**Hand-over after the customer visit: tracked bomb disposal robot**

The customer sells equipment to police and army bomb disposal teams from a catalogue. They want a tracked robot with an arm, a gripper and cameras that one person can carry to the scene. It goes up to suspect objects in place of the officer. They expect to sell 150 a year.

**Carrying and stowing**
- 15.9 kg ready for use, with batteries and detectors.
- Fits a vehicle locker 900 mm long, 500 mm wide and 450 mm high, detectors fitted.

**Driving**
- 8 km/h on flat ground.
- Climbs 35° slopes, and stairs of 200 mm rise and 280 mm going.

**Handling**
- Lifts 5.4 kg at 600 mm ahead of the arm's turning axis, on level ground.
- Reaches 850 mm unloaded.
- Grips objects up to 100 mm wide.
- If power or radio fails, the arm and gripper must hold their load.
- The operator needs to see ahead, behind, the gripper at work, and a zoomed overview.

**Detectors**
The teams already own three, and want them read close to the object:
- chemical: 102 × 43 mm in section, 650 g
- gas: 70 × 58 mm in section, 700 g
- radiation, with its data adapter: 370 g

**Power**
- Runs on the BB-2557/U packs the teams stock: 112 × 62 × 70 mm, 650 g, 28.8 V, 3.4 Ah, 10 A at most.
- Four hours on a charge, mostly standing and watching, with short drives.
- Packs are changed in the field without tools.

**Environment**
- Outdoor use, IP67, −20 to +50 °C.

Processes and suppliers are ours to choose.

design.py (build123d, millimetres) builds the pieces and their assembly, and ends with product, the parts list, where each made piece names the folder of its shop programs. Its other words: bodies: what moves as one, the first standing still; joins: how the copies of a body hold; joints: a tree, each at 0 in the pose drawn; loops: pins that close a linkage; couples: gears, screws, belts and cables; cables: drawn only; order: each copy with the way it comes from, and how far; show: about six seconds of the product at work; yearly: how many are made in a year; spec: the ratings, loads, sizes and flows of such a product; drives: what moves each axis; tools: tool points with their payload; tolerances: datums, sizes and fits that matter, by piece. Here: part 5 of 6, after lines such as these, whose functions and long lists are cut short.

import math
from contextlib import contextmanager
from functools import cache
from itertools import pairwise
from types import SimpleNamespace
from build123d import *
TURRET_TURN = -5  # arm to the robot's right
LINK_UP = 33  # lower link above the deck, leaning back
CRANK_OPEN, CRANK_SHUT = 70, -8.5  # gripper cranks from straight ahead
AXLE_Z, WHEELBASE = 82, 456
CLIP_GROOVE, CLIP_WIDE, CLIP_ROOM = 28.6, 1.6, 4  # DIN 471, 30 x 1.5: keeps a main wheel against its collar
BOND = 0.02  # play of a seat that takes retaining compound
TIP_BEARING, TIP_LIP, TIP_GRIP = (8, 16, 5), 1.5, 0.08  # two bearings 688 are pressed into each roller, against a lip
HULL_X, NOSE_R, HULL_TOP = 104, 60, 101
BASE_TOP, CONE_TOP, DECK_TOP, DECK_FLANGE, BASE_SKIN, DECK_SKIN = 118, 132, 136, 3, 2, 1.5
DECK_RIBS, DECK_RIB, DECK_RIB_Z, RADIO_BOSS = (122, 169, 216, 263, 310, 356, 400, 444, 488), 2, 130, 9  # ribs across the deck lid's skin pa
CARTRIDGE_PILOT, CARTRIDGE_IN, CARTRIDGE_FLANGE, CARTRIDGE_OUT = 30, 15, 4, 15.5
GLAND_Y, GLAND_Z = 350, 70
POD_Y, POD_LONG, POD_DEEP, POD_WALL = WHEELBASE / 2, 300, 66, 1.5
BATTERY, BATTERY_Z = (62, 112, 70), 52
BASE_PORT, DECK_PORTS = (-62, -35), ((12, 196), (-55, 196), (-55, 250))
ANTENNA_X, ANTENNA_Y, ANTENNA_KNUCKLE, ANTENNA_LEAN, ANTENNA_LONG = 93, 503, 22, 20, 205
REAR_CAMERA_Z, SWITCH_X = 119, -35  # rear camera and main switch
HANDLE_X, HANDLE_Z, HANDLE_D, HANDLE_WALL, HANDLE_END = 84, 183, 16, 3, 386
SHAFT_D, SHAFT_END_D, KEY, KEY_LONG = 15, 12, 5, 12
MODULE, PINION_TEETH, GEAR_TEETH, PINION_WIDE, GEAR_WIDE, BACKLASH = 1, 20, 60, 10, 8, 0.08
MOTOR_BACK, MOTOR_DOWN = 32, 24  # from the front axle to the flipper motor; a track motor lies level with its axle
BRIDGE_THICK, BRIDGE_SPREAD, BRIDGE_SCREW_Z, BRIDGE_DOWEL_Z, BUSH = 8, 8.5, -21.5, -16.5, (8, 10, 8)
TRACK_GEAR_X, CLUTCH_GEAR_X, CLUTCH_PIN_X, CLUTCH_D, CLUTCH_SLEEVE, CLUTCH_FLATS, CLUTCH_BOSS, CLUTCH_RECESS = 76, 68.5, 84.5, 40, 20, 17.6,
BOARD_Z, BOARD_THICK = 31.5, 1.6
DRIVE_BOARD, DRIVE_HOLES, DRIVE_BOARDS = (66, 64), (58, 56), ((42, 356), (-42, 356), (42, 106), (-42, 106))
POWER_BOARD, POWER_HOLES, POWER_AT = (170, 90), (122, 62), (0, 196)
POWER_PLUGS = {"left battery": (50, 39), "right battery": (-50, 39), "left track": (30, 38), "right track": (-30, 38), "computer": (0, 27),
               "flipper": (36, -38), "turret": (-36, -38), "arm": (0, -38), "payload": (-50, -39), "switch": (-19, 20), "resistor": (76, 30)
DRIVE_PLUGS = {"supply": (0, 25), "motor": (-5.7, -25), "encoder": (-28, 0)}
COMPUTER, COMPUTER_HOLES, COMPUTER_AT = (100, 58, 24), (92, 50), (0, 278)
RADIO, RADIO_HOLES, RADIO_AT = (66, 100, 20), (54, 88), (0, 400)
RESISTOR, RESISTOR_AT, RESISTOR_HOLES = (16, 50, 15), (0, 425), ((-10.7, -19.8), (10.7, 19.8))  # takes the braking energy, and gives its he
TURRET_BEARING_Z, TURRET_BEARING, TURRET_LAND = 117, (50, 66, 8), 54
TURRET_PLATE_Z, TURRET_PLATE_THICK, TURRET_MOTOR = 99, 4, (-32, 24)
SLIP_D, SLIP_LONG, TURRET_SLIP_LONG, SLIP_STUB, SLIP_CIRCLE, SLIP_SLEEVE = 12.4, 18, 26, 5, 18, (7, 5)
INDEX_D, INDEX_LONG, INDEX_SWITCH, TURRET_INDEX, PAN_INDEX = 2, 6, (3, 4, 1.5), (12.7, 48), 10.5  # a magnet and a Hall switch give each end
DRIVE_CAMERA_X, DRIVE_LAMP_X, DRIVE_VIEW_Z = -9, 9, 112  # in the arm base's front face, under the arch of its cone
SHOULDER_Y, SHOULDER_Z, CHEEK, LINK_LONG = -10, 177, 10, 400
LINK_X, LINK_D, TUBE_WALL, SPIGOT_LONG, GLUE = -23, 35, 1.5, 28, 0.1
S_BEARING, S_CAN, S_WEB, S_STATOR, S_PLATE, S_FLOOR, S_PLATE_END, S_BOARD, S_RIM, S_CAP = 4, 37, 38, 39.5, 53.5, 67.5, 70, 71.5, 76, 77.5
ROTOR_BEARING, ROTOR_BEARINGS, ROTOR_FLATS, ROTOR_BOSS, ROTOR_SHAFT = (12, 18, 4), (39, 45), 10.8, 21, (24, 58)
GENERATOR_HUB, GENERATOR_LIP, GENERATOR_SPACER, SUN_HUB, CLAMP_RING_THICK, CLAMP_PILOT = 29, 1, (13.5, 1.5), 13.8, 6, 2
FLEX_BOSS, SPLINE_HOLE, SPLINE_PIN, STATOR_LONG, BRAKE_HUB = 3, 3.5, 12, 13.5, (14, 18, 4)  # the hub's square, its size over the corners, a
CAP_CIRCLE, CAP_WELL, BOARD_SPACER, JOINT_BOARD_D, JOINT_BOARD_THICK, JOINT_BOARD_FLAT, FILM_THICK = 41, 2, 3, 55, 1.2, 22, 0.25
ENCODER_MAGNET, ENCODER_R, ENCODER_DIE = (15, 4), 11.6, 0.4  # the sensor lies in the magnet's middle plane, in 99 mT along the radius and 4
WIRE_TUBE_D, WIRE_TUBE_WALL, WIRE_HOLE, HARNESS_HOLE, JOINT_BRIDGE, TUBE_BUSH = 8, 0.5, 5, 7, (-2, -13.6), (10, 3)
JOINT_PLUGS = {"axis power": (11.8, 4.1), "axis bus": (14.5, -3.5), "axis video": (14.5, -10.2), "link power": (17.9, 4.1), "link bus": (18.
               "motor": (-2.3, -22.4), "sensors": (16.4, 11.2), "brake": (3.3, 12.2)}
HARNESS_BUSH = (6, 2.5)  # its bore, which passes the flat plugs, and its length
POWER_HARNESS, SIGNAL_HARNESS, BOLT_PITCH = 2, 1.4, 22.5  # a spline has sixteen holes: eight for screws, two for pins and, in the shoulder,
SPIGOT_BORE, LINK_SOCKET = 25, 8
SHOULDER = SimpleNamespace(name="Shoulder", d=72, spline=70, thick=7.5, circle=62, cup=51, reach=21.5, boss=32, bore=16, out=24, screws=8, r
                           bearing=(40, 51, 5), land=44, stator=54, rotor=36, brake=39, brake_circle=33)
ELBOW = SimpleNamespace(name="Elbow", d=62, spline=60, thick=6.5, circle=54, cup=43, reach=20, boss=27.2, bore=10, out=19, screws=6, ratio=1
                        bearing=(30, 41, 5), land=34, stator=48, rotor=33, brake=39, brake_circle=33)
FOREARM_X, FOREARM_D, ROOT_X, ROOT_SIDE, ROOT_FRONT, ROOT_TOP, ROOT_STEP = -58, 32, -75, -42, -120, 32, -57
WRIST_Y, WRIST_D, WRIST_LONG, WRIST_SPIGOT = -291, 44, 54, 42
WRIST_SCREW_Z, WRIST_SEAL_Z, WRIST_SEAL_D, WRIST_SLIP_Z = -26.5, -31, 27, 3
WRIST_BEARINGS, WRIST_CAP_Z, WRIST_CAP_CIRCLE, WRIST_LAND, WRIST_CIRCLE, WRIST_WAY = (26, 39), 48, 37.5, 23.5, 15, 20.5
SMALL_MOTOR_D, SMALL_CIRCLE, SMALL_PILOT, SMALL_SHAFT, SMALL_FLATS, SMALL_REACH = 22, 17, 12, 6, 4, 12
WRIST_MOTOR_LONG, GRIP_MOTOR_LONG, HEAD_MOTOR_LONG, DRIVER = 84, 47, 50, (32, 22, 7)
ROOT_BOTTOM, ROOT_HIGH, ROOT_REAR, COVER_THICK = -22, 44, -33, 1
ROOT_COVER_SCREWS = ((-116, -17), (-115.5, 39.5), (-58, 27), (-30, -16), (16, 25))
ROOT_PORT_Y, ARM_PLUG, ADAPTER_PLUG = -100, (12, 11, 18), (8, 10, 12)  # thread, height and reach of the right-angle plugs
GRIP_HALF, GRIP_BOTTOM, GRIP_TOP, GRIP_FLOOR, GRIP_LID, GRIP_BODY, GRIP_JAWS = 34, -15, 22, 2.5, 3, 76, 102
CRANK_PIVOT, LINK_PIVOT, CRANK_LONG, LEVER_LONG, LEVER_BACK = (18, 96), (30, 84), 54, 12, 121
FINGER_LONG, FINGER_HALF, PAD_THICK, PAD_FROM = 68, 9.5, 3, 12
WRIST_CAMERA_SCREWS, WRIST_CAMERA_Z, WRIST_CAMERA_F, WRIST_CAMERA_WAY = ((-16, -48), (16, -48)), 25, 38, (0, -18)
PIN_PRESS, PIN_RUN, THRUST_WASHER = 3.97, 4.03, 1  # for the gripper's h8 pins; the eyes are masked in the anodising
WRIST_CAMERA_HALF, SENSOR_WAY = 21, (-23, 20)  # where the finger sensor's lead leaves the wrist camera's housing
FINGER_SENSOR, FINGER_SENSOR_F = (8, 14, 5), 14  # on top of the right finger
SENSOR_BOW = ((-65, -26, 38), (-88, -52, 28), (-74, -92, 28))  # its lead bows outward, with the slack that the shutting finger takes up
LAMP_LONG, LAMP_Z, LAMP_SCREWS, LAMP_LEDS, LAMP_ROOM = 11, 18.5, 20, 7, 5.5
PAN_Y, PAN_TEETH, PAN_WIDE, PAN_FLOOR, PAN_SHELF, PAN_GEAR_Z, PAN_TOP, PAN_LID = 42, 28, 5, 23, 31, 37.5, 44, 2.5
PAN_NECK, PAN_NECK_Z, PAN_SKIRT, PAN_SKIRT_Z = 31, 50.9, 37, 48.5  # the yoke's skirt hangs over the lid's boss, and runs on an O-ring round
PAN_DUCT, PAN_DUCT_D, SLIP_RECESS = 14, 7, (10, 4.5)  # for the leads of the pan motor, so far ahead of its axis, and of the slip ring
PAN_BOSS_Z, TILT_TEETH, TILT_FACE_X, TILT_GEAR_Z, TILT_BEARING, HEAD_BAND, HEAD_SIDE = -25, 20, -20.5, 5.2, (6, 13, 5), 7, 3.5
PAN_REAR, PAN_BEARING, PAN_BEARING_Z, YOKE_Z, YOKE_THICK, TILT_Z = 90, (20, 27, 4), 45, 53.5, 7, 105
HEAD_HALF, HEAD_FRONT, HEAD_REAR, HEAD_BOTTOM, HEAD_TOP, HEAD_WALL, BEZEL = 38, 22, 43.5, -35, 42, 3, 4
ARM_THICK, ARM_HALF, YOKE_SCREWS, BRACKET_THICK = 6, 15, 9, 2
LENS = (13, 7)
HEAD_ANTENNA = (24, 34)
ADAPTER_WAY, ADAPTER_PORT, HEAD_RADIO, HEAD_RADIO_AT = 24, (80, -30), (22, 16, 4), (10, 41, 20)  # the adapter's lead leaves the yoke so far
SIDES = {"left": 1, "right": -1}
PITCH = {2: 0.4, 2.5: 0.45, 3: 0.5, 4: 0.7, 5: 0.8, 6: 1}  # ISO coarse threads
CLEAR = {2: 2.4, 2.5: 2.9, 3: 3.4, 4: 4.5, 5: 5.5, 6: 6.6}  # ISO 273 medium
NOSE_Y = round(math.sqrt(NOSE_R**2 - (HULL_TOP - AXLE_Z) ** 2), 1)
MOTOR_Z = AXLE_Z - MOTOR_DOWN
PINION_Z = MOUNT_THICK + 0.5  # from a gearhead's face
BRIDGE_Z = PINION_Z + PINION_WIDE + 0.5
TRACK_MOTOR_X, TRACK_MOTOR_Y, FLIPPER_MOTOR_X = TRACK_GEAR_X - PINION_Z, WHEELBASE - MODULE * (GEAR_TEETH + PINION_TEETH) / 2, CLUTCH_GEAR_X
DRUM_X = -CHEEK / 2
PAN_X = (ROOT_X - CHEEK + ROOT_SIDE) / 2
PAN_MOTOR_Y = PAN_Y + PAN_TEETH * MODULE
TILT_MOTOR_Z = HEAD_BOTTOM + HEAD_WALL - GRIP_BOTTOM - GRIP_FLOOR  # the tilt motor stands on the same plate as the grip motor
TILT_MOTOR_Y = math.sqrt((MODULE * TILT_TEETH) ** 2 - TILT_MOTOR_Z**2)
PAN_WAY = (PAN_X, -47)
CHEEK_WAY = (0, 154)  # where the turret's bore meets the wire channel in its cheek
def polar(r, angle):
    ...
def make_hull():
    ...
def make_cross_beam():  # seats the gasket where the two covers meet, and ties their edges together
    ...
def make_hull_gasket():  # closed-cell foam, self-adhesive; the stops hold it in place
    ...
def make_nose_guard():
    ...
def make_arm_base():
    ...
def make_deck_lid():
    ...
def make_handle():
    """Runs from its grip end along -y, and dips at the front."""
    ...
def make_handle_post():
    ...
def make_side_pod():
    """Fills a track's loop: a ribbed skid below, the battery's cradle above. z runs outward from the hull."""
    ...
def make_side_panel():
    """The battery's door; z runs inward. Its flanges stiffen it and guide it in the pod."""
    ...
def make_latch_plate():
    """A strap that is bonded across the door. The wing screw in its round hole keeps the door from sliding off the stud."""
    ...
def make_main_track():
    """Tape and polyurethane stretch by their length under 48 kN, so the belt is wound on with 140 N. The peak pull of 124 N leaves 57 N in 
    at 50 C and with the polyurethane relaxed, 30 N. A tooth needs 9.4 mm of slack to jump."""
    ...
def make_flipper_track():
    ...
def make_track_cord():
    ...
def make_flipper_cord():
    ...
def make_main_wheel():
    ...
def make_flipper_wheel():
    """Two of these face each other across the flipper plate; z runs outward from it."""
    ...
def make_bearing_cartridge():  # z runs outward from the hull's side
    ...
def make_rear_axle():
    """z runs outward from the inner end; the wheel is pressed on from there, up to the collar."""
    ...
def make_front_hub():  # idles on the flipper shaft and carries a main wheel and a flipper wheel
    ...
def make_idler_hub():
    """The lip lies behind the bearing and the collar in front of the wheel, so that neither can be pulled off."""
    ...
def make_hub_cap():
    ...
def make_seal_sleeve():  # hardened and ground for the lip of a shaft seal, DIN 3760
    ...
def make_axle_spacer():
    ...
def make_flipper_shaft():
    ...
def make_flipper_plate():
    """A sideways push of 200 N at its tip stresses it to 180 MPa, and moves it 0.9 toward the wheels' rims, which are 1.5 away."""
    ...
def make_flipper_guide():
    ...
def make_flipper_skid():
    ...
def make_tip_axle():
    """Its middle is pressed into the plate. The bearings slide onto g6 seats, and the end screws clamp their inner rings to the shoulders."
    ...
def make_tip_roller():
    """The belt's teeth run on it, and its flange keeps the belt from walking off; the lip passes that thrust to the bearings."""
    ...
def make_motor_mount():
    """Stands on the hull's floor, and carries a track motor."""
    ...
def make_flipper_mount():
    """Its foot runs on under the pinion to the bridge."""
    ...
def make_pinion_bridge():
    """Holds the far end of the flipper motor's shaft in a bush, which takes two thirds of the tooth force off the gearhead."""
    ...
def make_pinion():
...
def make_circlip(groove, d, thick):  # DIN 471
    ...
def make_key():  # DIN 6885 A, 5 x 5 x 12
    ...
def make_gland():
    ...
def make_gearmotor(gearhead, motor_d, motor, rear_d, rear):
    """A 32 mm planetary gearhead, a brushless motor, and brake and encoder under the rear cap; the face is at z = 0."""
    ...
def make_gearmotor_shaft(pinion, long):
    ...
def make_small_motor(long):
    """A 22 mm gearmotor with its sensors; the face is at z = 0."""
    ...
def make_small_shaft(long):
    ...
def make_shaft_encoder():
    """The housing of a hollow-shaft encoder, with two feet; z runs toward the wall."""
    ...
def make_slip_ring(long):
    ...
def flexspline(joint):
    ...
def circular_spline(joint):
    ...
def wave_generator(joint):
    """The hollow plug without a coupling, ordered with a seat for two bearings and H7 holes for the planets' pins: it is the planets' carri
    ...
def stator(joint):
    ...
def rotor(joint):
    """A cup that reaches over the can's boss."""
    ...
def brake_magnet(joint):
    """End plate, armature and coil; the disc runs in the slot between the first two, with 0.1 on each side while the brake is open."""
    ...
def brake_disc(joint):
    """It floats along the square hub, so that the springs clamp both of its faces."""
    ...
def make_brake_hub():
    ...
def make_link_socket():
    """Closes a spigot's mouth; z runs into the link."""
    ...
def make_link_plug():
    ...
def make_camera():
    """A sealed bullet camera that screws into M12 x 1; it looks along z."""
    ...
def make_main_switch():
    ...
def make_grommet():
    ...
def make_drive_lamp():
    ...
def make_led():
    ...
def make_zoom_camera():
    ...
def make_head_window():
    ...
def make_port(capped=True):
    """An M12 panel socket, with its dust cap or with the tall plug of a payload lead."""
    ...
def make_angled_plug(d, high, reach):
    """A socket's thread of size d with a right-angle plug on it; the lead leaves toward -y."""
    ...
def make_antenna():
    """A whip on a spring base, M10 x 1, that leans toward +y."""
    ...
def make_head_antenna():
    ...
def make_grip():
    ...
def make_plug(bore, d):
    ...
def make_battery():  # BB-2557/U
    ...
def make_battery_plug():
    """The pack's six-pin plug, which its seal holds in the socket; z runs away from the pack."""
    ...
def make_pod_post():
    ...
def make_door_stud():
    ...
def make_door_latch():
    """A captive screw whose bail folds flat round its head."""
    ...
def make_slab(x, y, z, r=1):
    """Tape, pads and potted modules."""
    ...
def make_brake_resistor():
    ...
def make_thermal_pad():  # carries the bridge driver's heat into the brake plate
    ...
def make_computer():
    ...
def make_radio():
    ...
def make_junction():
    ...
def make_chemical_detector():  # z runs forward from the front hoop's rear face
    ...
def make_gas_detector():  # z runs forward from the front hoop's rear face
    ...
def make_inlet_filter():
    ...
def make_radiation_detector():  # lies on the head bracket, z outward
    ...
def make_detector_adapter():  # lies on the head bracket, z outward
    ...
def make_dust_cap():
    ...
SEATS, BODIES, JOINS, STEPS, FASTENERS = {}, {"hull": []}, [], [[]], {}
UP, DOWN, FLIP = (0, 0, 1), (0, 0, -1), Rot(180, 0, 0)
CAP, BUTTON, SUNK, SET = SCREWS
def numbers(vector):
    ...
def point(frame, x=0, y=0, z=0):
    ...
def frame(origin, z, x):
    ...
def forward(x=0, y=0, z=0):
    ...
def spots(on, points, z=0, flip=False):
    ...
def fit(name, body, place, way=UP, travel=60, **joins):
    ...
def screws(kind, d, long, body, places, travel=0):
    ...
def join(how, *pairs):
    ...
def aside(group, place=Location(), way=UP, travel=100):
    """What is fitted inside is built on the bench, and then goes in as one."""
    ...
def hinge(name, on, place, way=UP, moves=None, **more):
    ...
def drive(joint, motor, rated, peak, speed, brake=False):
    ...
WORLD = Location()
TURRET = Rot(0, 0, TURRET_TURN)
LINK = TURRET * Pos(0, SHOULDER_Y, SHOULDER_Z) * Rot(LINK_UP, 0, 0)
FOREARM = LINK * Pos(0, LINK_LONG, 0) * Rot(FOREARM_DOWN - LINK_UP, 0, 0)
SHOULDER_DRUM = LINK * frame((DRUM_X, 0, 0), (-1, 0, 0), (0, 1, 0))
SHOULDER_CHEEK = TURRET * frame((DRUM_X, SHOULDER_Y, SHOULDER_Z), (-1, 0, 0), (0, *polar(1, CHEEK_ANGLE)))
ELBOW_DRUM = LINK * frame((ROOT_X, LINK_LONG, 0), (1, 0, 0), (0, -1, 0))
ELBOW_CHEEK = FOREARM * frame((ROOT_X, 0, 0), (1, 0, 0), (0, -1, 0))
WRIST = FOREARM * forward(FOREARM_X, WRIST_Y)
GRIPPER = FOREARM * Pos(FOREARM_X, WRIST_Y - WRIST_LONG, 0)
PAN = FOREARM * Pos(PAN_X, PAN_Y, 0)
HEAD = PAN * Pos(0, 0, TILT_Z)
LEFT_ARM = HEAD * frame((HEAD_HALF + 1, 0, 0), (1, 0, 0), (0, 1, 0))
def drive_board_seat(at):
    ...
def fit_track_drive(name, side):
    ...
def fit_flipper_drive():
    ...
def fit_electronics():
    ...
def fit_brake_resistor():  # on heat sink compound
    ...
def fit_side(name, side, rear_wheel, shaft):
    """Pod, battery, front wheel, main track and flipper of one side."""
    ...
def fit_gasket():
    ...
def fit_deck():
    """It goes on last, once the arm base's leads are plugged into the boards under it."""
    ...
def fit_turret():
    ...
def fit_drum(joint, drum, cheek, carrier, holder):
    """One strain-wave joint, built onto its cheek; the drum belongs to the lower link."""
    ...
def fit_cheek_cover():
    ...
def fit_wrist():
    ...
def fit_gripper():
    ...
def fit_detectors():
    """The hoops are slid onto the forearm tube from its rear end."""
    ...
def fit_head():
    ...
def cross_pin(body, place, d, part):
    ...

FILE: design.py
def fit_arm():
    shoulder = fit_drum(SHOULDER, SHOULDER_DRUM, SHOULDER_CHEEK, "turret", "Turret-1")
    fit("Stow pad", "lower link", SHOULDER_DRUM * Rot(0, 0, LINK_UP - 90), (1, 0, 0), glue=shoulder.can)
    fit_cheek_cover()
    tube_seat = LINK * frame((LINK_X, SHOULDER.d / 2 + 3, 0), (0, 1, 0), (1, 0, 0))
    tube = fit("Lower link", "lower link", tube_seat, glue=shoulder.housing)
    cross_pin("lower link", tube_seat * Pos(0, 0, SPIGOT_LONG / 2), LINK_D, shoulder.housing)
    with aside("forearm", tube_seat):
        root = fit("Forearm root", "forearm", FOREARM, None)
        elbow = fit_drum(ELBOW, ELBOW_DRUM, ELBOW_CHEEK, "forearm", root)
        fit("Junction block", "forearm", FOREARM * frame((ROOT_SIDE - 2, -84, 14), (-1, 0, 0), (0, 1, 0)), glue=root)
        for y in (-90, -56):  # of the wrist motor and the pan motor
            fit("Motor driver", "forearm", FOREARM * frame((ROOT_SIDE - 2, y, -6.5), (-1, 0, 0), (0, 1, 0)), glue=root)
        fit("Arm port", "forearm", FOREARM * Pos(PAN_X, ROOT_PORT_Y + 6, ROOT_HIGH))
        cover = FOREARM * Plane.YZ.offset(ROOT_X - CHEEK - COVER_THICK).location
        fit("Root cover", "forearm", cover, DOWN)
        screws(BUTTON, 2.5, 6, "forearm", spots(cover, ROOT_COVER_SCREWS, 0, True))
        forearm_seat = FOREARM * forward(FOREARM_X, ROOT_FRONT)
        with aside("forearm tube", forearm_seat):
            fit("Forearm tube", "forearm", forearm_seat, None, glue=root)
            with aside("wrist", WRIST, travel=120):
                fit_wrist()
                fit_gripper()
            fit_detectors()
        cross_pin("forearm", forearm_seat * Pos(0, 0, SPIGOT_LONG / 2) * Rot(0, 0, 180), FOREARM_D, root)
        fit_head()
    join("glue", (tube, elbow.can))
    cross_pin("lower link", tube_seat * Pos(0, 0, link_tube_long() - SPIGOT_LONG / 2), LINK_D, elbow.can)
    hinge("shoulder", "turret", LINK * Pos(DRUM_X - S_BEARING, 0, 0), (1, 0, 0), "lower link", range=[-LINK_UP, 150], after={"turret": -TURRET_TURN})  # it is laid on the deck with the turret straight
    hinge("elbow", "lower link", ELBOW_DRUM * Pos(0, 0, S_BEARING), DOWN, "forearm", range=[-2, 180])  # with its detectors on, it stays 16 degrees short of folded and off the stow pad, so the arm stows about 370 high
    drive("shoulder", shoulder.motor, 64, 120, 14, True)  # 498 to 1 through planets and strain wave gear; the brake is on the motor's shaft
    drive("elbow", elbow.motor, 37, 70, 18, True)  # 374 to 1 through planets and strain wave gear; the brake is on the motor's shaft


fit("Hull", "hull", WORLD, None)
fit_brake_resistor()
rear_wheels = {name: fit_track_drive(name, side) for name, side in SIDES.items()}
flipper_shaft = fit_flipper_drive()
fit_electronics()
fit_gasket()
fit_turret()
fit_deck()
fit_arm()
for name, side in SIDES.items():
    fit_side(name, side, rear_wheels[name], flipper_shaft)

CAP_CORDS = (((70, -293, -8), 21), ((56, -153.5, -8), 64))
for tied, long in CAP_CORDS:
    fit("Dust cap", "forearm", Pos(point(FOREARM, *tied)) * Pos(0, 0, -long), DOWN, 20)


# ======== Cables

CABLES = []


def run(body, on, *points):
    return [(body, Vector(point(on, *p))) for p in points]


def wire(d, course, finish="black rubber"):
    """A lead that runs straight from corner to corner, with bends of a little over three diameters."""
    ways = [(b - a).normalized() for (_, a), (_, b) in pairwise(course)]
    through = [[course[0][0], course[0][1], ways[0]]]
    for (body, corner), before, after in zip(course[1:], ways, ways[1:]):
        back = 3.2 * d * math.tan(math.radians(before.get_angle(after)) / 2)
        through += [[body, corner - before * back, before], [body, corner + after * back, after]] if back > 0.05 else [[body, corner, after]]
    through.append([course[-1][0], course[-1][1], ways[-1]])
    CABLES.append({"d": d, "finish": finish, "through": [[body, numbers(p), numbers(way)] for body, p, way in through]})


def loop(d, course):
    """A lead that hangs in a free curve through its points."""
    points = [p for _, p in course]
    ways = [(b - a).normalized() for a, b in zip(points[:1] + points[:-1], points[1:] + points[-1:])]
    CABLES.append({"d": d, "finish": "black rubber", "through": [[body, numbers(p), numbers(way)] for (body, p), way in zip(course, ways)]})


def hull_wire(d, *points):
    wire(d, run("hull", WORLD, *points))


def lay_hull_cables():
    top = BOARD_Z + BOARD_THICK + 1
    power = lambda name, z=top: (POWER_AT[0] + POWER_PLUGS[name][0], POWER_AT[1] + POWER_PLUGS[name][1], z)
    board = lambda k, name, z=top: tuple(point(drive_board_seat(DRIVE_BOARDS[k]), *DRIVE_PLUGS[name], z - BOARD_Z))
    cell_x, cell_z, radio_z = HULL_X + POD_WALL + BATTERY[0] / 2, BATTERY_Z + BATTERY[2] / 2, DECK_RIB_Z - RADIO[2] / 2
    under_motor = lambda x, r: (x, TRACK_MOTOR_Y - r / math.sqrt(2), AXLE_Z - r / math.sqrt(2))
    for k, (name, side) in enumerate(SIDES.items()):
        inlet = power(f"{name} battery", GLAND_Z)
        hull_wire(4.5, (side * cell_x, POD_Y + BATTERY[1] / 2 + 16, cell_z), (side * cell_x, 308, cell_z), (side * 156, 328, GLAND_Z), (side * 156, GLAND_Y, GLAND_Z), (inlet[0], GLAND_Y, GLAND_Z), inlet,
                  power(f"{name} battery"))
        hull_wire(4, power(f"{name} track"), power(f"{name} track", 64), board(k, "supply", 64), board(k, "supply"))
        hull_wire(4, board(k, "motor"), board(k, "motor", 47), under_motor(board(k, "motor")[0], 25))
        hull_wire(1.5, board(k, "encoder"), board(k, "encoder", MOTOR_Z), under_motor(side * 12, 34), under_motor(side * 12, 20))
        hull_wire(2, (side * 33, RADIO_AT[1] + 40, radio_z), (side * 70, RADIO_AT[1] + 40, radio_z), (side * 70, ANTENNA_Y, 118), (side * ANTENNA_X, ANTENNA_Y, 118), (side * ANTENNA_X, ANTENNA_Y, DECK_TOP - 8))
    for k, name, *motor in ((2, "flipper", (8, 70), (8, MOTOR_BACK + 22.5)), (3, "turret", (DRIVE_BOARDS[3][0], TURRET_MOTOR[1] + 13))):
        hull_wire(3, power(name), power(name, 58), board(k, "supply", 58), board(k, "supply"))
        hull_wire(3, board(k, "motor"), board(k, "motor", MOTOR_Z), *((*p, MOTOR_Z) for p in motor))
    hull_wire(1.5, board(3, "encoder"), board(3, "encoder", 52), (-69, 61, 52), (TURRET_MOTOR[0] - 11, TURRET_MOTOR[1] + 11, 52))
    hull_wire(2, board(2, "encoder"), board(2, "encoder", 88), (-82, 52, 88), (-82, 17, 88))
    slip, computer_front = TURRET_PLATE_Z + TURRET_PLATE_THICK, COMPUTER_AT[1] - COMPUTER[1] / 2
    hull_wire(3, power("arm"), power("arm", 90), (-1.6, 0, 90), (-1.6, 0, slip))
    hull_wire(2.2, (1.8, 0, slip), (1.8, 0, 91), (12, computer_front - 8, 91), (12, computer_front - 8, 48), (12, computer_front, 48))  # two coaxial video lines
    for d, x, end in ((2, DRIVE_CAMERA_X, -12), (1, DRIVE_LAMP_X, 24)):  # down behind the arm base's front, and over the flipper shaft
        hull_wire(d, (x, 14 - NOSE_Y, DRIVE_VIEW_Z), (x, -36, DRIVE_VIEW_Z), (x, -36, 91.2), (end, computer_front - 8, 91.2), (end, computer_front - 8, 48), (end, computer_front, 48))
    hull_wire(0.8, (*polar(TURRET_INDEX[0] + 2.5, TURRET_INDEX[1]), slip + 0.7), (4, 27, slip + 0.7), (4, 27, 86), (-12, 60, 86), board(3, "encoder", 86), board(3, "encoder"))
    hull_wire(3, power("resistor"), power("resistor", 57), (66, 318, 57), (5, 318, 57), (5, 386, 32), (5, RESISTOR_AT[1] - RESISTOR[1] / 2, 32))
    hull_wire(3, power("computer"), power("computer", 48), (0, computer_front, 48))
    hull_wire(3, (0, COMPUTER_AT[1] + COMPUTER[1] / 2, 48), (0, 332, 48), (0, 332, radio_z), (0, RADIO_AT[1] - RADIO[1] / 2, radio_z))
    hull_wire(2, (-8, COMPUTER_AT[1] + COMPUTER[1] / 2, 48), (-8, 322, 48), (-8, 322, 108), (0, 466, 108), (0, 480, REAR_CAMERA_Z), (0, WHEELBASE + NOSE_Y - 14, REAR_CAMERA_Z))
    hull_wire(2, power("switch"), power("switch", 110.5), (SWITCH_X - 2, 330, 110.5), (SWITCH_X - 2, 458, 110.5), (SWITCH_X, 478, REAR_CAMERA_Z), (SWITCH_X, WHEELBASE + NOSE_Y - 18, REAR_CAMERA_Z))
    for x, y in DECK_PORTS:
        hull_wire(2, power("payload"), power("payload", 80), (x, y, 108), (x, y, DECK_TOP - 9))
    hull_wire(2, power("payload"), power("payload", 76), (-68, 120, 91.2), (-68, BASE_PORT[1] + 12, 91.2), (*BASE_PORT, 91.2), (*BASE_PORT, BASE_TOP - 9))
    coil = ((0, 203), (2, 228), (16, 252), (36, 262), (63, 266), (84, 256), (93, 234), (80, 213), (44, 207), (4, 205))  # a spare payload lead, tied back on itself
    loop(3.5, run("hull", Pos(*DECK_PORTS[0]) * Rot(0, 0, 53), *((s, 0, z) for s, z in coil)))


def lay_drum_cables():
    """Each harness is cut into lengths that end in plugs: at both joint boards, and at both ends of the lower link."""
    link, lid, inside, elbow_s = "lower link", S_CAP - 1.1, DRUM_X - LINK_X, LINK_X - ROOT_X
    plug = lambda name: (*JOINT_PLUGS[name], S_BOARD + JOINT_BOARD_THICK + 2.4)
    mouth = lambda joint: joint.d / 2 + 3 + SPIGOT_LONG
    stub = TURRET_PLATE_Z + TURRET_PLATE_THICK + TURRET_SLIP_LONG + 6
    for d, kind, (x, y) in zip((POWER_HARNESS, SIGNAL_HARNESS), ("power", "bus"), harness_ways(SHOULDER)):
        s = math.copysign(1.1, y)
        up_the_tube = (-2.1, s, 50), (-2.1, s, lid), (8.5, 2.8 * s, lid), plug(f"axis {kind}")
        wire(d, run("turret", TURRET, (0, -s, stub), (0, -s, CHEEK_WAY[1] - 0.5)) + run("turret", SHOULDER_CHEEK, (0, s, -7.5), (0, s, 10)) + run(link, SHOULDER_DRUM, *up_the_tube))
        wire(d, run(link, SHOULDER_DRUM, plug(f"link {kind}"), (x, y, lid - 0.5), (x, y, inside - 0.5), (mouth(SHOULDER) - LINK_SOCKET, y, inside)))
        wire(d, run(link, SHOULDER_DRUM, (mouth(SHOULDER) + 14, s, inside)) + run(link, ELBOW_DRUM, (mouth(ELBOW) + 14, s, elbow_s)))
        wire(d, run(link, ELBOW_DRUM, (mouth(ELBOW) - LINK_SOCKET, s, elbow_s + 4), (43, s, elbow_s + 7.5), (26.2, s, elbow_s + 7.5), (26.2, s, lid - 0.5), plug(f"link {kind}")))
        wire(d, run(link, ELBOW_DRUM, *up_the_tube[::-1]) + run("forearm", ELBOW_CHEEK, (0, s, 10), (0, s, -7.5), (50, s, -7.5)) + run("forearm", FOREARM, (-70, -74, 14 - s), (ROOT_SIDE - 14, -74, 14 - s)))
    for joint, drum, x, y in ((SHOULDER, SHOULDER_DRUM, 26, 2.5), (ELBOW, ELBOW_DRUM, 23.3, 4)):  # down the notch of the brake plate
        wire(1.5, run(link, drum, plug("motor"), (3, -12, lid), (15, -8, lid), (x, -y, lid), (x, -y, S_STATOR + STATOR_LONG)))
        wire(1.2, run(link, drum, plug("sensors"), (x, y, lid), (x, y, S_STATOR + STATOR_LONG)))
        wire(0.8, run(link, drum, plug("brake"), (12, 8.5, lid + 0.5), (x, 0, lid + 0.5), (x, 0, S_FLOOR - 2), (joint.brake / 2, 0, S_FLOOR - 6)))


def lay_arm_cables():
    flat = 1.2
    block = lambda y, z=14: (ROOT_SIDE - 14, y, z)
    driver = lambda y, z: (ROOT_SIDE - 2 - DRIVER[2], y, z)
    for start, end in ((-89, -84), (-79, -66)):
        wire(flat, run("forearm", FOREARM, block(start, 9), (-62, start, 9), (-62, end, -8), driver(end, -8)))
    wire(2, run("forearm", FOREARM, driver(-96, -2), (-60, -96, -2), (FOREARM_X, -118, 4), (FOREARM_X, WRIST_Y + WRIST_SPIGOT + WRIST_MOTOR_LONG, 4)))
    rear = -WRIST_SPIGOT
    wire(flat, run("forearm", FOREARM, block(-94), (-66, -94, 14), (-66, -98, 0), (FOREARM_X, -110, -7), (FOREARM_X, -149, -7))
         + run("forearm", WRIST, (0, -12.5, rear - WRIST_MOTOR_LONG - 4), (0, -12.5, rear + 2), (0, -10, rear + 9), (0, -10, WRIST_SLIP_Z)))
    wire(2, run("forearm", FOREARM, block(-84), (-72, -84, 14), (-72, -90, 26), (PAN_X, ROOT_PORT_Y + 6, ROOT_HIGH - 9)))
    face, top = GRIP_HALF - 3 - DRIVER[2], 1 + DRIVER[1] / 2  # of the grip motor's driver
    wire(flat, run("gripper", WRIST, (8.5, 0, WRIST_WAY - 0.5), (0, 0, WRIST_WAY)) + run("gripper", GRIPPER, (0, -6.5, 0), (18, -6.5, 0), (18, -18, 0), (face, -18, 0)))
    wire(1.8, run("gripper", GRIPPER, (face, -24, 0), (SMALL_MOTOR_D / 2, -24, 0)))
    lens_z, sensor_z = (GRIP_TOP + GRIP_LID + z for z in (WRIST_CAMERA_Z, SENSOR_WAY[1]))
    wire(flat, run("gripper", GRIPPER, (face + 3, WRIST_CAMERA_WAY[1], top), (face + 3, WRIST_CAMERA_WAY[1], 17), (*WRIST_CAMERA_WAY, 17), (*WRIST_CAMERA_WAY, lens_z), (0, 14 - WRIST_CAMERA_F, lens_z)))
    for core in (-0.5, 0.5):
        z = LAMP_Z - 0.5 + core
        wire(0.8, run("gripper", GRIPPER, (face + 3, 2 * core - 30, top), (face + 3, 2 * core - 30, z), (0, -48, z), (0, -GRIP_BODY - 2, z), (LAMP_LEDS, -GRIP_BODY - 2.5, z + 0.5)))
        wire(0.8, run("gripper", GRIPPER, *((side * (LAMP_LEDS - 1.5), -GRIP_BODY - 3.4 + core, LAMP_Z) for side in (1, -1))))
    wire(1, run("gripper", GRIPPER, (face + 3, -21, top), (face + 3, -21, 18.5), (-0.7, -19, 18.5), (-0.7, -19, sensor_z), (2 - WRIST_CAMERA_HALF, SENSOR_WAY[0], sensor_z)))
    duct, recess, tail = PAN_MOTOR_Y - PAN_DUCT, PAN_FLOOR - SLIP_RECESS[1] + 0.65, PAN_SHELF - HEAD_MOTOR_LONG
    to_slip_ring = flat, 1, (block(-79), (-68, -79, 14), (PAN_X + 1, -66, 4)), ((PAN_X + 1, duct - 0.7, 35.6), (PAN_X + 1, duct - 0.7, recess), (PAN_X, PAN_Y, recess), (PAN_X, PAN_Y, PAN_FLOOR))
    to_pan_motor = 1.8, -1, (driver(-60, 0), (PAN_X - 1, -60, 0)), ((PAN_X - 1, duct, 35.6), (PAN_X - 1, duct, tail + 10), (PAN_X, PAN_MOTOR_Y - SMALL_MOTOR_D / 2, tail + 3))
    for d, way, start, end in (to_slip_ring, to_pan_motor):
        rise = (PAN_X + way, PAN_WAY[1])
        wire(d, run("forearm", FOREARM, *start, (*rise, 4), (*rise, 40), (PAN_X + 2 * way, -20, 40), (PAN_X + 10 * way, 20, 35.6), (PAN_X + 10 * way, PAN_Y + 2, 35.6), *end))
    stub, foot, outside = PAN_FLOOR + SLIP_LONG + 6, YOKE_Z + YOKE_THICK - 1.5, HEAD_HALF + ARM_THICK
    wire(flat, run("yoke", PAN, (0, -0.7, stub), (0, -0.7, foot), (outside, 0, foot), (outside, 0, TILT_Z), (HEAD_HALF, 0, TILT_Z)) + run("head", HEAD, (LENS[0] + 15, 0, 0)))
    port_x, port_y, port_z = outside + 1 + BRACKET_THICK - ADAPTER_PLUG[1] + 0.4 * ADAPTER_PLUG[0], ADAPTER_PORT[0] - ADAPTER_PLUG[2], TILT_Z + ADAPTER_PORT[1]
    wire(1.5, run("yoke", PAN, (-0.5, 0.7, stub), (-0.5, 0.7, foot), (ADAPTER_WAY, 0.7, foot), (ADAPTER_WAY, 24, foot), (port_x, 38, foot), (port_x, port_y - 12, port_z), (port_x, port_y, port_z)))
    under = HEAD_TOP - HEAD_WALL - DRIVER[2]
    wire(flat, run("head", HEAD, (LENS[0] - 15, 20, 26), (-10, 20, 26), (-10, 20, under)))
    wire(1.8, run("head", HEAD, (-10, TILT_MOTOR_Y, under), (-10, TILT_MOTOR_Y, TILT_MOTOR_Z + SMALL_MOTOR_D / 2)))
    x, y, z = HEAD_RADIO_AT
    wire(1, run("head", HEAD, (*HEAD_ANTENNA, HEAD_TOP - HEAD_WALL), (*HEAD_ANTENNA, z), (x + 6, y - HEAD_RADIO[2], z)))
    wire(1, run("head", HEAD, (x - 6, y - HEAD_RADIO[2], z), (x - 6, 29, z)))
    # outside: the finger's sensor, the detectors' leads and the cords of the dust caps
    knuckle = CRANK_PIVOT[0] + CRANK_LONG * math.sin(math.radians(CRANK_OPEN)), CRANK_PIVOT[1] + CRANK_LONG * math.cos(math.radians(CRANK_OPEN))
    loop(3, run("gripper", GRIPPER, (2 - WRIST_CAMERA_HALF, SENSOR_WAY[0], sensor_z), (-32, SENSOR_WAY[0], sensor_z), *SENSOR_BOW)
         + run("right finger", GRIPPER, (-knuckle[0], -knuckle[1], 22), (-knuckle[0], -knuckle[1] - FINGER_SENSOR_F + 3, FINGER_HALF + FINGER_SENSOR[2])))
    loop(4.5, run("forearm", FOREARM, (-112, -152, 30), (-104, -138, 38), (-75, -134, 58), (-35, -136, 70), (3, -136, 58), (27, -136, 28), (36, -142, 6), (40, -154, 2)))
    nose, level = ROOT_PORT_Y + 6 - ARM_PLUG[2], ROOT_HIGH + ARM_PLUG[1] - 0.4 * ARM_PLUG[0]  # the lead lies 6 under the sweep of the detector's adapter
    loop(4.5, run("forearm", FOREARM, (PAN_X, nose, level), (-60, -124, level), (-45, -131, level), (-15, -133, 46), (8, -138, 28), (18, -144, 8), (22, -154, 2)))
    loop(3, run("yoke", LEFT_ARM, (76, 38, ARM_THICK + BRACKET_THICK + 38), (80, 34, 26), (72, 28, 14), (58, 14, 16)))
    for tied, long in CAP_CORDS:
        wire(1, run("forearm", Pos(point(FOREARM, *tied)), (0, 0, 0), (0, 0, -long)))


lay_hull_cables()
lay_drum_cables()
lay_arm_cables()


def placed(name, piece):
    return [place * piece for place in SEATS[name]]


def fasteners(name):
    standard, size = FASTENERS[name].split()
    d, long = (float(n) for n in size.strip("M").split("x"))
    return placed(name, make_dowel(d, long) if standard == "ISO2338" else make_screw(standard, d, long))


# ======== Materials, finishes and bought units

AL, AL7075, SHEET = "aluminium 6061-T6", "aluminium 7075-T6", "aluminium 5052-H32"
STAINLESS, GEAR_STEEL, ALLOY_STEEL = "stainless steel 303", "case-hardening steel 16MnCr5", "alloy steel 42CrMo4"
BLACK, DARK, GREY, PALE = (f"{colour} anodised aluminium" for colour in ("#1c1c1c", "#45443f", "#a39a8f", "#dedcd6"))
BARE, STEEL, RUBBER, NYLON, BOARD = "aluminium", "steel", "black rubber", "#a9a9a4 plastic", "green plastic"
TRACK_GEARMOTOR = "brushless geared motor 24 V 200 W, planetary 5.8:1, with Hall sensors, encoder and brake"
FLIPPER_GEARMOTOR = "brushless geared motor 24 V 50 W, planetary 190:1, with Hall sensors, encoder and brake"
TURRET_GEARMOTOR = "brushless geared motor 24 V 15 W, planetary 246:1, with Hall sensors, encoder and brake"
WRIST_GEARMOTOR = "brushless geared motor 22 mm, 24 V 12 W, planetary 370:1, with Hall sensors and brake"

GRIP_GEARMOTOR = "flat brushless geared motor 22 mm, 24 V 25 W, planetary 29:1, with Hall sensors"
HEAD_GEARMOTOR = "flat brushless geared motor 22 mm, 24 V 5 W, planetary 231:1, with Hall sensors"
SHOULDER_REDUCER, ELBOW_REDUCER = f"strain wave reducer set, size 20, {SHOULDER.ratio}:1", f"strain wave reducer set, size 17, {ELBOW.ratio}:1"
SHOULDER_MOTOR = "frameless brushless motor 54 x 13.5, 24 V 40 W, 0.15 N m/A, with Hall sensors"
ELBOW_MOTOR = "frameless brushless motor 48 x 13.5, 24 V 30 W, 0.12 N m/A, with Hall sensors"
JOINT_BRAKE = "spring-applied brake 39 x 14, 24 V 1.4 W to hold open, 0.32 N m"


def made(folder, material, finish, **more):
    return {"folder": folder, "material": material, "finish": finish, **more}


def unit(name, grams, finish, material, **more):
    return {"bought": name, "grams": grams, "finish": finish, "material": material, **more}


def thread(male, d, pitch, start, end):
    return {"male": male, "d": d, "pitch": pitch, "from": list(start), "to": list(end)}


def tapped_holes(points, d, z, depth):
    return [thread(False, d, PITCH[d], numbers((*p, z)), numbers((*p, z + depth))) for p in points]


if __name__ == "__main__":
    assembly = Compound(children=[
        *placed("Hull", make_hull()),  # Hull
        *placed("Cross beam", make_cross_beam()),  # Cross beam
        *placed("Hull gasket", make_hull_gasket()),  # Hull gasket
        *placed("Nose guard", make_nose_guard()),  # Nose guard
        *placed("Arm base", make_arm_base()),  # Arm base
        *placed("Deck lid", make_deck_lid()),  # Deck lid
        *placed("Handle", make_handle()),  # Handle
        *placed("Handle post", make_handle_post()),  # Handle post
        *placed("Side pod", make_side_pod()),  # Side pod
        *placed("Side panel", make_side_panel()),  # Side panel
        *placed("Latch plate", make_latch_plate()),  # Latch plate
        *placed("Main track", make_main_track()),  # Main track
        *placed("Flipper track", make_flipper_track()),  # Flipper track
        *placed("Main wheel", make_main_wheel()),  # Main wheel
        *placed("Flipper wheel", make_flipper_wheel()),  # Flipper wheel
        *placed("Bearing cartridge", make_bearing_cartridge()),  # Bearing cartridge
        *placed("Rear axle", make_rear_axle()),  # Rear axle
        *placed("Front hub", make_front_hub()),  # Front hub
        *placed("Idler hub", make_idler_hub()),  # Idler hub
        *placed("Hub cap", make_hub_cap()),  # Hub cap
        *placed("Seal sleeve", make_seal_sleeve()),  # Seal sleeve
        *placed("Axle spacer", make_axle_spacer()),  # Axle spacer
        *placed("Flipper shaft", make_flipper_shaft()),  # Flipper shaft
        *placed("Flipper plate", make_flipper_plate()),  # Flipper plate
        *placed("Flipper guide", make_flipper_guide()),  # Flipper guide
        *placed("Flipper skid", make_flipper_skid()),  # Flipper skid
        *placed("Tip axle", make_tip_axle()),  # Tip axle
        *placed("Tip roller", make_tip_roller()),  # Tip roller
        *placed("Motor mount", make_motor_mount()),  # Motor mount
        *placed("Flipper mount", make_flipper_mount()),  # Flipper mount
        *placed("Pinion bridge", make_pinion_bridge()),  # Pinion bridge
        *placed("Pinion", make_pinion()),  # Pinion
        *placed("Axle gear", make_axle_gear()),  # Axle gear
        *placed("Clutch gear", make_clutch_gear()),  # Clutch gear
        *placed("Clutch hub", make_clutch_hub()),  # Clutch hub
        *placed("Clutch plate", make_clutch_plate()),  # Clutch plate
        *placed("Power board", make_power_board()),  # Power board
        *placed("Drive board", make_drive_board()),  # Drive board
        *placed("Joint board", make_joint_board()),  # Joint board
        *placed("Board insulator", make_board_insulator()),  # Board insulator
        *placed("Turret", make_turret()),  # Turret
        *placed("Cheek cover", make_cheek_cover()),  # Cheek cover
        *placed("Turret gear", make_turret_gear()),  # Turret gear
        *placed("Turret retainer", make_turret_retainer()),  # Turret retainer
        *placed("Turret plate", make_turret_plate()),  # Turret plate
        *placed("Shoulder housing", make_shoulder_housing()),  # Shoulder housing
        *placed("Shoulder motor can", make_shoulder_motor_can()),  # Shoulder motor can
        *placed("Shoulder brake plate", make_shoulder_brake_plate()),  # Shoulder brake plate
        *placed("Shoulder cap", make_shoulder_cap()),  # Shoulder cap
        *placed("Shoulder flange", make_shoulder_flange()),  # Shoulder flange
        *placed("Shoulder clamp ring", make_shoulder_clamp_ring()),  # Shoulder clamp ring
        *placed("Shoulder sleeve", make_shoulder_sleeve()),  # Shoulder sleeve
        *placed("Elbow housing", make_elbow_housing()),  # Elbow housing
        *placed("Elbow motor can", make_elbow_motor_can()),  # Elbow motor can
        *placed("Elbow brake plate", make_elbow_brake_plate()),  # Elbow brake plate
        *placed("Elbow cap", make_elbow_cap()),  # Elbow cap
        *placed("Elbow flange", make_elbow_flange()),  # Elbow flange
        *placed("Elbow clamp ring", make_elbow_clamp_ring()),  # Elbow clamp ring
        *placed("Elbow sleeve", make_elbow_sleeve()),  # Elbow sleeve
        *placed("Rotor shaft", make_rotor_shaft()),  # Rotor shaft
        *placed("Sun gear", make_sun_gear()),  # Sun gear
        *placed("Planet gear", make_planet_gear()),  # Planet gear
        *placed("Planet pin", make_planet_pin()),  # Planet pin
        *placed("Ring gear", make_ring_gear()),  # Ring gear
        *placed("Wire tube", make_wire_tube()),  # Wire tube
        *placed("Stow pad", make_stow_pad()),  # Stow pad
        *placed("Lower link", make_lower_link()),  # Lower link
        *placed("Forearm root", make_forearm_root()),  # Forearm root
        *placed("Root cover", make_root_cover()),  # Root cover
        *placed("Forearm tube", make_forearm_tube()),  # Forearm tube
        *placed("Wrist housing", make_wrist_housing()),  # Wrist housing
        *placed("Wrist spindle", make_wrist_spindle()),  # Wrist spindle
        *placed("Wrist spacer", make_wrist_spacer()),  # Wrist spacer
        *placed("Wrist cap", make_wrist_cap()),  # Wrist cap
        *placed("Gripper body", make_gripper_body()),  # Gripper body
        *placed("Gripper lid", make_gripper_lid()),  # Gripper lid
        *placed("Grip motor plate", make_grip_motor_plate()),  # Grip motor plate
        *placed("Grip screw", make_grip_screw()),  # Grip screw
        *placed("Grip nut", make_grip_nut()),  # Grip nut
        *placed("Grip crank", make_grip_crank()),  # Grip crank
        *placed("Grip link", make_grip_link()),  # Grip link
        *placed("Finger", make_finger()),  # Finger
        *placed("Finger pad", make_finger_pad()),  # Finger pad
        *placed("Gripper lamp", make_gripper_lamp()),  # Gripper lamp
        *placed("Wrist camera housing", make_wrist_camera_housing()),  # Wrist camera housing
        *placed("Pan housing", make_pan_housing()),  # Pan housing
        *placed("Pan lid", make_pan_lid()),  # Pan lid
        *placed("Pan gear", make_pan_gear()),  # Pan gear
        *placed("Pan pinion", make_pan_pinion()),  # Pan pinion
        *placed("Yoke base", make_yoke_base()),  # Yoke base
        *placed("Yoke arm", make_yoke_arm()),  # Yoke arm
        *placed("Tilt pin", make_tilt_pin()),  # Tilt pin
        *placed("Tilt axle", make_tilt_axle()),  # Tilt axle
        *placed("Tilt gear", make_tilt_gear()),  # Tilt gear
        *placed("Head shell", make_head_shell()),  # Head shell
        *placed("Head bezel", make_head_bezel()),  # Head bezel
        *placed("Visor", make_visor()),  # Visor
        *placed("Head bracket", make_head_bracket()),  # Head bracket
        *placed("Chemical hoop", make_chemical_hoop()),  # Chemical hoop
        *placed("Gas hoop", make_gas_hoop()),  # Gas hoop
        *placed("Gas front hoop", make_gas_front_hoop()),  # Gas front hoop
        *placed("Detector rail", make_detector_rail()),  # Detector rail
        *placed("Axle bearing inner ring", make_inner_ring(15, 28, 7)),  # Axle bearing inner ring
        *placed("Axle bearing outer ring", make_outer_ring(15, 28, 7)),  # Axle bearing outer ring
        *placed("Hub bearing inner ring", make_inner_ring(15, 24, 5)),  # Hub bearing inner ring
        *placed("Hub bearing outer ring", make_outer_ring(15, 24, 5)),  # Hub bearing outer ring
        *placed("Idler bearing inner ring", make_inner_ring(12, 24, 6)),  # Idler bearing inner ring
        *placed("Idler bearing outer ring", make_outer_ring(12, 24, 6)),  # Idler bearing outer ring
        *placed("Tip bearing inner ring", make_inner_ring(*TIP_BEARING)),  # Tip bearing inner ring
        *placed("Tip bearing outer ring", make_outer_ring(*TIP_BEARING)),  # Tip bearing outer ring
        *placed("Wrist bearing inner ring", make_inner_ring(20, 32, 7)),  # Wrist bearing inner ring
        *placed("Wrist bearing outer ring", make_outer_ring(20, 32, 7)),  # Wrist bearing outer ring
        *placed("Tilt bearing inner ring", make_inner_ring(*TILT_BEARING)),  # Tilt bearing inner ring
        *placed("Tilt bearing outer ring", make_outer_ring(*TILT_BEARING)),  # Tilt bearing outer ring
        *placed("Rotor bearing inner ring", make_inner_ring(*ROTOR_BEARING)),  # Rotor bearing inner ring
        *placed("Rotor bearing outer ring", make_outer_ring(*ROTOR_BEARING)),  # Rotor bearing outer ring
        *placed("Pan bearing inner ring", make_inner_ring(*PAN_BEARING)),  # Pan bearing inner ring
        *placed("Pan bearing outer ring", make_outer_ring(*PAN_BEARING)),  # Pan bearing outer ring
        *placed("Turret bearing inner ring", make_inner_ring(*TURRET_BEARING)),  # Turret bearing inner ring
        *placed("Turret bearing outer ring", make_outer_ring(*TURRET_BEARING)),  # Turret bearing outer ring
        *placed("Shoulder bearing inner ring", make_inner_ring(*SHOULDER.bearing)),  # Shoulder bearing inner ring
        *placed("Shoulder bearing outer ring", make_outer_ring(*SHOULDER.bearing)),  # Shoulder bearing outer ring
        *placed("Elbow bearing inner ring", make_inner_ring(*ELBOW.bearing)),  # Elbow bearing inner ring
        *placed("Elbow bearing outer ring", make_outer_ring(*ELBOW.bearing)),  # Elbow bearing outer ring
        *placed("Thrust bearing shaft washer", make_ring(5.94, 11.8, 0, 2.2)),  # Thrust bearing shaft washer
        *placed("Thrust bearing housing washer", make_ring(6.2, 12, 2.3, 4.5)),  # Thrust bearing housing washer
        *placed("Shaft seal", make_ring(20, 28, 0, 6, 0.4)),  # Shaft seal
        *placed("Track cord", make_track_cord()),  # Track cord
        *placed("Flipper cord", make_flipper_cord()),  # Flipper cord
        *placed("Turret O-ring", make_o_ring(TURRET_LAND)),  # Turret O-ring
        *placed("Shoulder O-ring", make_o_ring(SHOULDER.land)),  # Shoulder O-ring
        *placed("Elbow O-ring", make_o_ring(ELBOW.land)),  # Elbow O-ring
        *placed("Shoulder seam O-ring", make_o_ring(SHOULDER.spline - 2, 1)),  # Shoulder seam O-ring
        *placed("Elbow seam O-ring", make_o_ring(ELBOW.spline - 2, 1)),  # Elbow seam O-ring
        *placed("Pan O-ring", make_o_ring(PAN_NECK)),  # Pan O-ring
        *placed("Wrist O-ring", make_o_ring(WRIST_LAND)),  # Wrist O-ring
        *placed("Cartridge O-ring", make_o_ring(CARTRIDGE_PILOT, 1)),  # Cartridge O-ring
        *placed("Grip O-ring", make_o_ring(4, 1)),  # Grip O-ring
        *placed("Spigot O-ring", make_o_ring(WRIST_SEAL_D)),  # Spigot O-ring
        *placed("Tilt O-ring", make_o_ring(SMALL_SHAFT, 1)),  # Tilt O-ring
        *placed("Bonded seal M3", make_ring(3.6, 7.5, 0, 1)),  # Bonded seal M3
        *placed("Bonded seal M4", make_ring(4.5, 7, 0, 1)),  # Bonded seal M4
        *placed("Grommet", make_grommet()),  # Grommet
        *placed("Wire bush", make_ring(4, WIRE_HOLE - BOND, 0, 3)),  # Wire bush
        *placed("Harness bush", make_ring(HARNESS_BUSH[0], HARNESS_HOLE - BOND, 0, HARNESS_BUSH[1])),  # Harness bush
        *placed("Wire sleeve", make_ring(2.8, CLEAR[3] - BOND, 0, 4.5)),  # Wire sleeve
        *placed("Key", make_key()),  # Key
        *placed("Pinion bush", make_ring(BUSH[0] + 0.04, BUSH[1], 0, BUSH[2], 0.3)),  # Pinion bush
        *placed("Tube bush", make_ring(WIRE_TUBE_D + 0.06, TUBE_BUSH[0] + 0.02, 0, TUBE_BUSH[1], 0.3)),  # Tube bush
        *placed("Thrust washer", make_ring(6.2, 12, 0, THRUST_WASHER)),  # Thrust washer
        *placed("Rotor sleeve", make_ring(SLIP_STUB - 0.3, SLIP_SLEEVE[0] + 0.1, 0, SLIP_SLEEVE[1])),  # Rotor sleeve
        *placed("Axle washer", make_ring(5.5, 18, 0, 2)),  # Axle washer
        *placed("Washer M5", make_ring(5.3, 10, 0, 1)),  # Washer M5
        *placed("Washer M4", make_ring(4.3, 9, 0, 0.8)),  # Washer M4
        *placed("Washer M3", make_ring(3.2, 7, 0, 0.5)),  # Washer M3
        *placed("Nut M3", make_nut(3, 5.5, 2.4)),  # Nut M3
        *placed("Port nut", make_nut(12, 17, 4)),  # Port nut
        *placed("Cable gland", make_gland()),  # Cable gland
        *placed("Gland nut", make_nut(12, 17, 5)),  # Gland nut
        *placed("LED", make_led()),  # LED
        *placed("Friction washer", make_ring(CLUTCH_SLEEVE + 0.2, CLUTCH_D, 0, 1.5)),  # Friction washer
        *placed("Disc spring", make_disc_spring()),  # Disc spring
        *placed("Lock nut", make_lock_nut()),  # Lock nut
        *placed("Wheel circlip", make_circlip(CLIP_GROOVE, 35, 1.5)),  # Wheel circlip
        *placed("Circlip", make_circlip(19, 23.6, 1.2)),  # Circlip
        *placed("Track gearmotor", make_gearmotor(24, 50, 26, 40, 19)),  # Track gearmotor
        *placed("Track gearmotor shaft", make_gearmotor_shaft(PINION_Z, PINION_Z + PINION_WIDE)),  # Track gearmotor shaft
        *placed("Flipper gearmotor", make_gearmotor(43, 45, 22, 28, 12)),  # Flipper gearmotor
        *placed("Flipper gearmotor shaft", make_gearmotor_shaft(PINION_Z, BRIDGE_Z + BRIDGE_THICK)),  # Flipper gearmotor shaft
        *placed("Turret gearmotor", make_gearmotor(43, 31, 16, 28, 14)),  # Turret gearmotor
        *placed("Turret gearmotor shaft", make_gearmotor_shaft(TURRET_PLATE_THICK + 0.5, BRIDGE_Z + BRIDGE_THICK)),  # Turret gearmotor shaft
        *placed("Wrist gearmotor case", make_small_motor(WRIST_MOTOR_LONG)),  # Wrist gearmotor case
        *placed("Wrist gearmotor shaft", make_small_shaft(SMALL_REACH)),  # Wrist gearmotor shaft
        *placed("Grip gearmotor case", make_small_motor(GRIP_MOTOR_LONG)),  # Grip gearmotor case
        *placed("Grip gearmotor shaft", make_small_shaft(10)),  # Grip gearmotor shaft
        *placed("Pan gearmotor case", make_small_motor(HEAD_MOTOR_LONG)),  # Pan gearmotor case
        *placed("Pan gearmotor shaft", make_small_shaft(SMALL_REACH)),  # Pan gearmotor shaft
        *placed("Tilt gearmotor case", make_small_motor(HEAD_MOTOR_LONG)),  # Tilt gearmotor case
        *placed("Tilt gearmotor shaft", make_small_shaft(10)),  # Tilt gearmotor shaft
        *placed("Shoulder circular spline", drum_piece(circular_spline, SHOULDER)),  # Shoulder circular spline
        *placed("Shoulder flexspline", drum_piece(flexspline, SHOULDER)),  # Shoulder flexspline
        *placed("Shoulder wave generator", drum_piece(wave_generator, SHOULDER)),  # Shoulder wave generator
        *placed("Shoulder stator", drum_piece(stator, SHOULDER)),  # Shoulder stator
        *placed("Shoulder rotor", drum_piece(rotor, SHOULDER)),  # Shoulder rotor
        *placed("Elbow circular spline", drum_piece(circular_spline, ELBOW)),  # Elbow circular spline
        *placed("Elbow flexspline", drum_piece(flexspline, ELBOW)),  # Elbow flexspline
        *placed("Elbow wave generator", drum_piece(wave_generator, ELBOW)),  # Elbow wave generator
        *placed("Elbow stator", drum_piece(stator, ELBOW)),  # Elbow stator
        *placed("Elbow rotor", drum_piece(rotor, ELBOW)),  # Elbow rotor
        *placed("Shoulder brake magnet", drum_piece(brake_magnet, SHOULDER)),  # Shoulder brake magnet
        *placed("Shoulder brake disc", drum_piece(brake_disc, SHOULDER)),  # Shoulder brake disc
        *placed("Elbow brake magnet", drum_piece(brake_magnet, ELBOW)),  # Elbow brake magnet
        *placed("Elbow brake disc", drum_piece(brake_disc, ELBOW)),  # Elbow brake disc
        *placed("Brake hub", make_brake_hub()),  # Brake hub
        *placed("Spring pin", make_ring(2.1, SPLINE_HOLE, 0, SPLINE_PIN, 0.2)),  # Spring pin
        *placed("Link socket", make_link_socket()),  # Link socket
        *placed("Link plug", make_link_plug()),  # Link plug
        *placed("Encoder magnet", make_ring(WIRE_TUBE_D + 0.04, ENCODER_MAGNET[0], 0, ENCODER_MAGNET[1])),  # Encoder magnet
        *placed("Index magnet", make_ring(0, INDEX_D, 0, INDEX_LONG)),  # Index magnet
        *placed("Index switch", make_slab(*INDEX_SWITCH, 0.2)),  # Index switch
        *placed("Generator spacer", make_ring(ROTOR_BEARING[0] + 0.1, GENERATOR_SPACER[0], 0, GENERATOR_SPACER[1])),  # Generator spacer
        *placed("Board spacer", make_ring(3.2, 6, 0, BOARD_SPACER)),  # Board spacer
        *placed("Flipper encoder housing", make_shaft_encoder()),  # Flipper encoder housing
        *placed("Flipper encoder rotor", make_ring(SHAFT_D, 21, 0, 10)),  # Flipper encoder rotor
        *placed("Slip ring housing", make_slip_ring(SLIP_LONG)),  # Slip ring housing
        *placed("Slip ring rotor", make_ring(0, SLIP_STUB - BOND, SLIP_LONG - 4.9, SLIP_LONG + 6)),  # Slip ring rotor
        *placed("Turret slip ring housing", make_slip_ring(TURRET_SLIP_LONG)),  # Turret slip ring housing
        *placed("Turret slip ring rotor", make_ring(0, SLIP_STUB - BOND, TURRET_SLIP_LONG - 4.9, TURRET_SLIP_LONG + 6)),  # Turret slip ring rotor
        *placed("Wrist slip ring housing", make_ring(18.1, 29.96, 0, 15)),  # Wrist slip ring housing
        *placed("Wrist slip ring rotor", make_ring(12, 18, 0, 15)),  # Wrist slip ring rotor
        *placed("Camera", make_camera()),  # Camera
        *placed("Drive lamp", make_drive_lamp()),  # Drive lamp
        *placed("Main switch", make_main_switch()),  # Main switch
        *placed("Zoom camera", make_zoom_camera()),  # Zoom camera
        *placed("Head window", make_head_window()),  # Head window
        *placed("Payload port", make_port()),  # Payload port
        *placed("Payload plug", make_port(False)),  # Payload plug
        *placed("Arm port", make_angled_plug(*ARM_PLUG)),  # Arm port
        *placed("Adapter plug", make_angled_plug(*ADAPTER_PLUG)),  # Adapter plug
        *placed("Finger sensor", make_slab(*FINGER_SENSOR)),  # Finger sensor
        *placed("Head radio", make_slab(*HEAD_RADIO)),  # Head radio
        *placed("Antenna", make_antenna()),  # Antenna
        *placed("Head antenna", make_head_antenna()),  # Head antenna
        *placed("Handle grip", make_grip()),  # Handle grip
        *placed("Handle plug", make_plug(HANDLE_D - 2 * HANDLE_WALL + 0.5, HANDLE_D)),  # Handle plug
        *placed("Motor plug", make_plug(23.5, 26)),  # Motor plug
        *placed("Battery", make_battery()),  # Battery
        *placed("Battery plug", make_battery_plug()),  # Battery plug
        *placed("Thermal pad", make_thermal_pad()),  # Thermal pad
        *placed("Battery pad", make_slab(100, 56, 3.5, 3)),  # Battery pad
        *placed("Pod post", make_pod_post()),  # Pod post
        *placed("Door stud", make_door_stud()),  # Door stud
        *placed("Door latch", make_door_latch()),  # Door latch
        *placed("Computer", make_computer()),  # Computer
        *placed("Radio", make_radio()),  # Radio
        *placed("Brake resistor", make_brake_resistor()),  # Brake resistor
        *placed("Junction block", make_junction()),  # Junction block
        *placed("Motor driver", make_slab(*DRIVER)),  # Motor driver
        *placed("Chemical detector", make_chemical_detector()),  # Chemical detector
        *placed("Gas detector", make_gas_detector()),  # Gas detector
        *placed("Inlet filter", make_inlet_filter()),  # Inlet filter
        *placed("Radiation detector", make_radiation_detector()),  # Radiation detector
        *placed("Detector adapter", make_detector_adapter()),  # Detector adapter
        *placed("Dust cap", make_dust_cap()),  # Dust cap
        *fasteners("Button screw M2.5x6"),  # Button screw M2.5x6
        *fasteners("Button screw M2.5x8"),  # Button screw M2.5x8
        *fasteners("Button screw M2.5x10"),  # Button screw M2.5x10
        *fasteners("Button screw M3x4"),  # Button screw M3x4
        *fasteners("Button screw M3x5"),  # Button screw M3x5
        *fasteners("Button screw M3x6"),  # Button screw M3x6
        *fasteners("Button screw M3x8"),  # Button screw M3x8
        *fasteners("Button screw M3x10"),  # Button screw M3x10
        *fasteners("Button screw M3x12"),  # Button screw M3x12
        *fasteners("Button screw M4x6"),  # Button screw M4x6
        *fasteners("Button screw M4x8"),  # Button screw M4x8
        *fasteners("Button screw M4x12"),  # Button screw M4x12
        *fasteners("Button screw M4x16"),  # Button screw M4x16
        *fasteners("Button screw M4x20"),  # Button screw M4x20
        *fasteners("Button screw M5x8"),  # Button screw M5x8
        *fasteners("Button screw M5x10"),  # Button screw M5x10
        *fasteners("Cap screw M2x5"),  # Cap screw M2x5
        *fasteners("Cap screw M2x6"),  # Cap screw M2x6
        *fasteners("Cap screw M2x8"),  # Cap screw M2x8
        *fasteners("Cap screw M2.5x8"),  # Cap screw M2.5x8
        *fasteners("Cap screw M3x6"),  # Cap screw M3x6
        *fasteners("Cap screw M3x8"),  # Cap screw M3x8
        *fasteners("Cap screw M3x10"),  # Cap screw M3x10
        *fasteners("Cap screw M3x12"),  # Cap screw M3x12
        *fasteners("Cap screw M3x16"),  # Cap screw M3x16
        *fasteners("Cap screw M3x20"),  # Cap screw M3x20
        *fasteners("Cap screw M3x35"),  # Cap screw M3x35
        *fasteners("Cap screw M4x10"),  # Cap screw M4x10
        *fasteners("Cap screw M4x12"),  # Cap screw M4x12
        *fasteners("Cap screw M4x16"),  # Cap screw M4x16
        *fasteners("Cap screw M4x20"),  # Cap screw M4x20
        *fasteners("Cap screw M4x30"),  # Cap screw M4x30
        *fasteners("Cap screw M5x20"),  # Cap screw M5x20
        *fasteners("Cap screw M5x25"),  # Cap screw M5x25
        *fasteners("Cap screw M5x65"),  # Cap screw M5x65
        *fasteners("Cap screw M6x12"),  # Cap screw M6x12
        *fasteners("Countersunk screw M3x6"),  # Countersunk screw M3x6
        *fasteners("Countersunk screw M3x8"),  # Countersunk screw M3x8
        *fasteners("Countersunk screw M3x10"),  # Countersunk screw M3x10
        *fasteners("Countersunk screw M3x12"),  # Countersunk screw M3x12
        *fasteners("Countersunk screw M4x10"),  # Countersunk screw M4x10
        *fasteners("Dowel pin 3x8"),  # Dowel pin 3x8
        *fasteners("Dowel pin 3x10"),  # Dowel pin 3x10
        *fasteners("Dowel pin 3x12"),  # Dowel pin 3x12
        *fasteners("Dowel pin 3x16"),  # Dowel pin 3x16
        *fasteners("Dowel pin 4x10"),  # Dowel pin 4x10
        *fasteners("Dowel pin 4x14"),  # Dowel pin 4x14
        *fasteners("Dowel pin 4x24"),  # Dowel pin 4x24
        *fasteners("Dowel pin 4x32"),  # Dowel pin 4x32
        *fasteners("Dowel pin 4x35"),  # Dowel pin 4x35
        *fasteners("Dowel pin 5x26"),  # Dowel pin 5x26
        *fasteners("Set screw M3x3"),  # Set screw M3x3
        *fasteners("Set screw M3x10"),  # Set screw M3x10
        *fasteners("Set screw M4x4"),  # Set screw M4x4
    ])

product = {
    "name": "Tracked bomb disposal robot",
    "yearly": 150,
    "pieces": {
        "Hull": made("hull", AL, BLACK),
        "Cross beam": made("cross_beam", AL, BARE),
        "Hull gasket": made("hull_gasket", "foam", RUBBER),
        "Nose guard": made("nose_guard", SHEET, BLACK),
        "Arm base": made("arm_base", AL, GREY),
        "Deck lid": made("deck_lid", AL, BLACK),
        "Handle": made("handle", AL, BLACK),
        "Handle post": made("handle_post", AL, BLACK),
        "Side pod": made("side_pod", "PA6", NYLON),
        "Side panel": made("side_panel", SHEET, PALE),
        "Latch plate": made("latch_plate", SHEET, DARK),
        "Main track": made("main_track", "TPU", RUBBER),
        "Flipper track": made("flipper_track", "TPU", RUBBER),
        "Main wheel": made("main_wheel", "PA6", "black plastic"),
        "Flipper wheel": made("flipper_wheel", "PA6", "black plastic"),
        "Bearing cartridge": made("bearing_cartridge", AL, BLACK),
        "Rear axle": made("rear_axle", AL7075, DARK),
        "Front hub": made("front_hub", AL, DARK),
        "Idler hub": made("idler_hub", AL, DARK),
        "Hub cap": made("hub_cap", AL, PALE),
        "Seal sleeve": made("seal_sleeve", "stainless steel 420", STEEL),
        "Axle spacer": made("axle_spacer", AL, BARE),
        "Flipper shaft": made("flipper_shaft", AL7075, DARK),
        "Flipper plate": made("flipper_plate", AL7075, DARK),
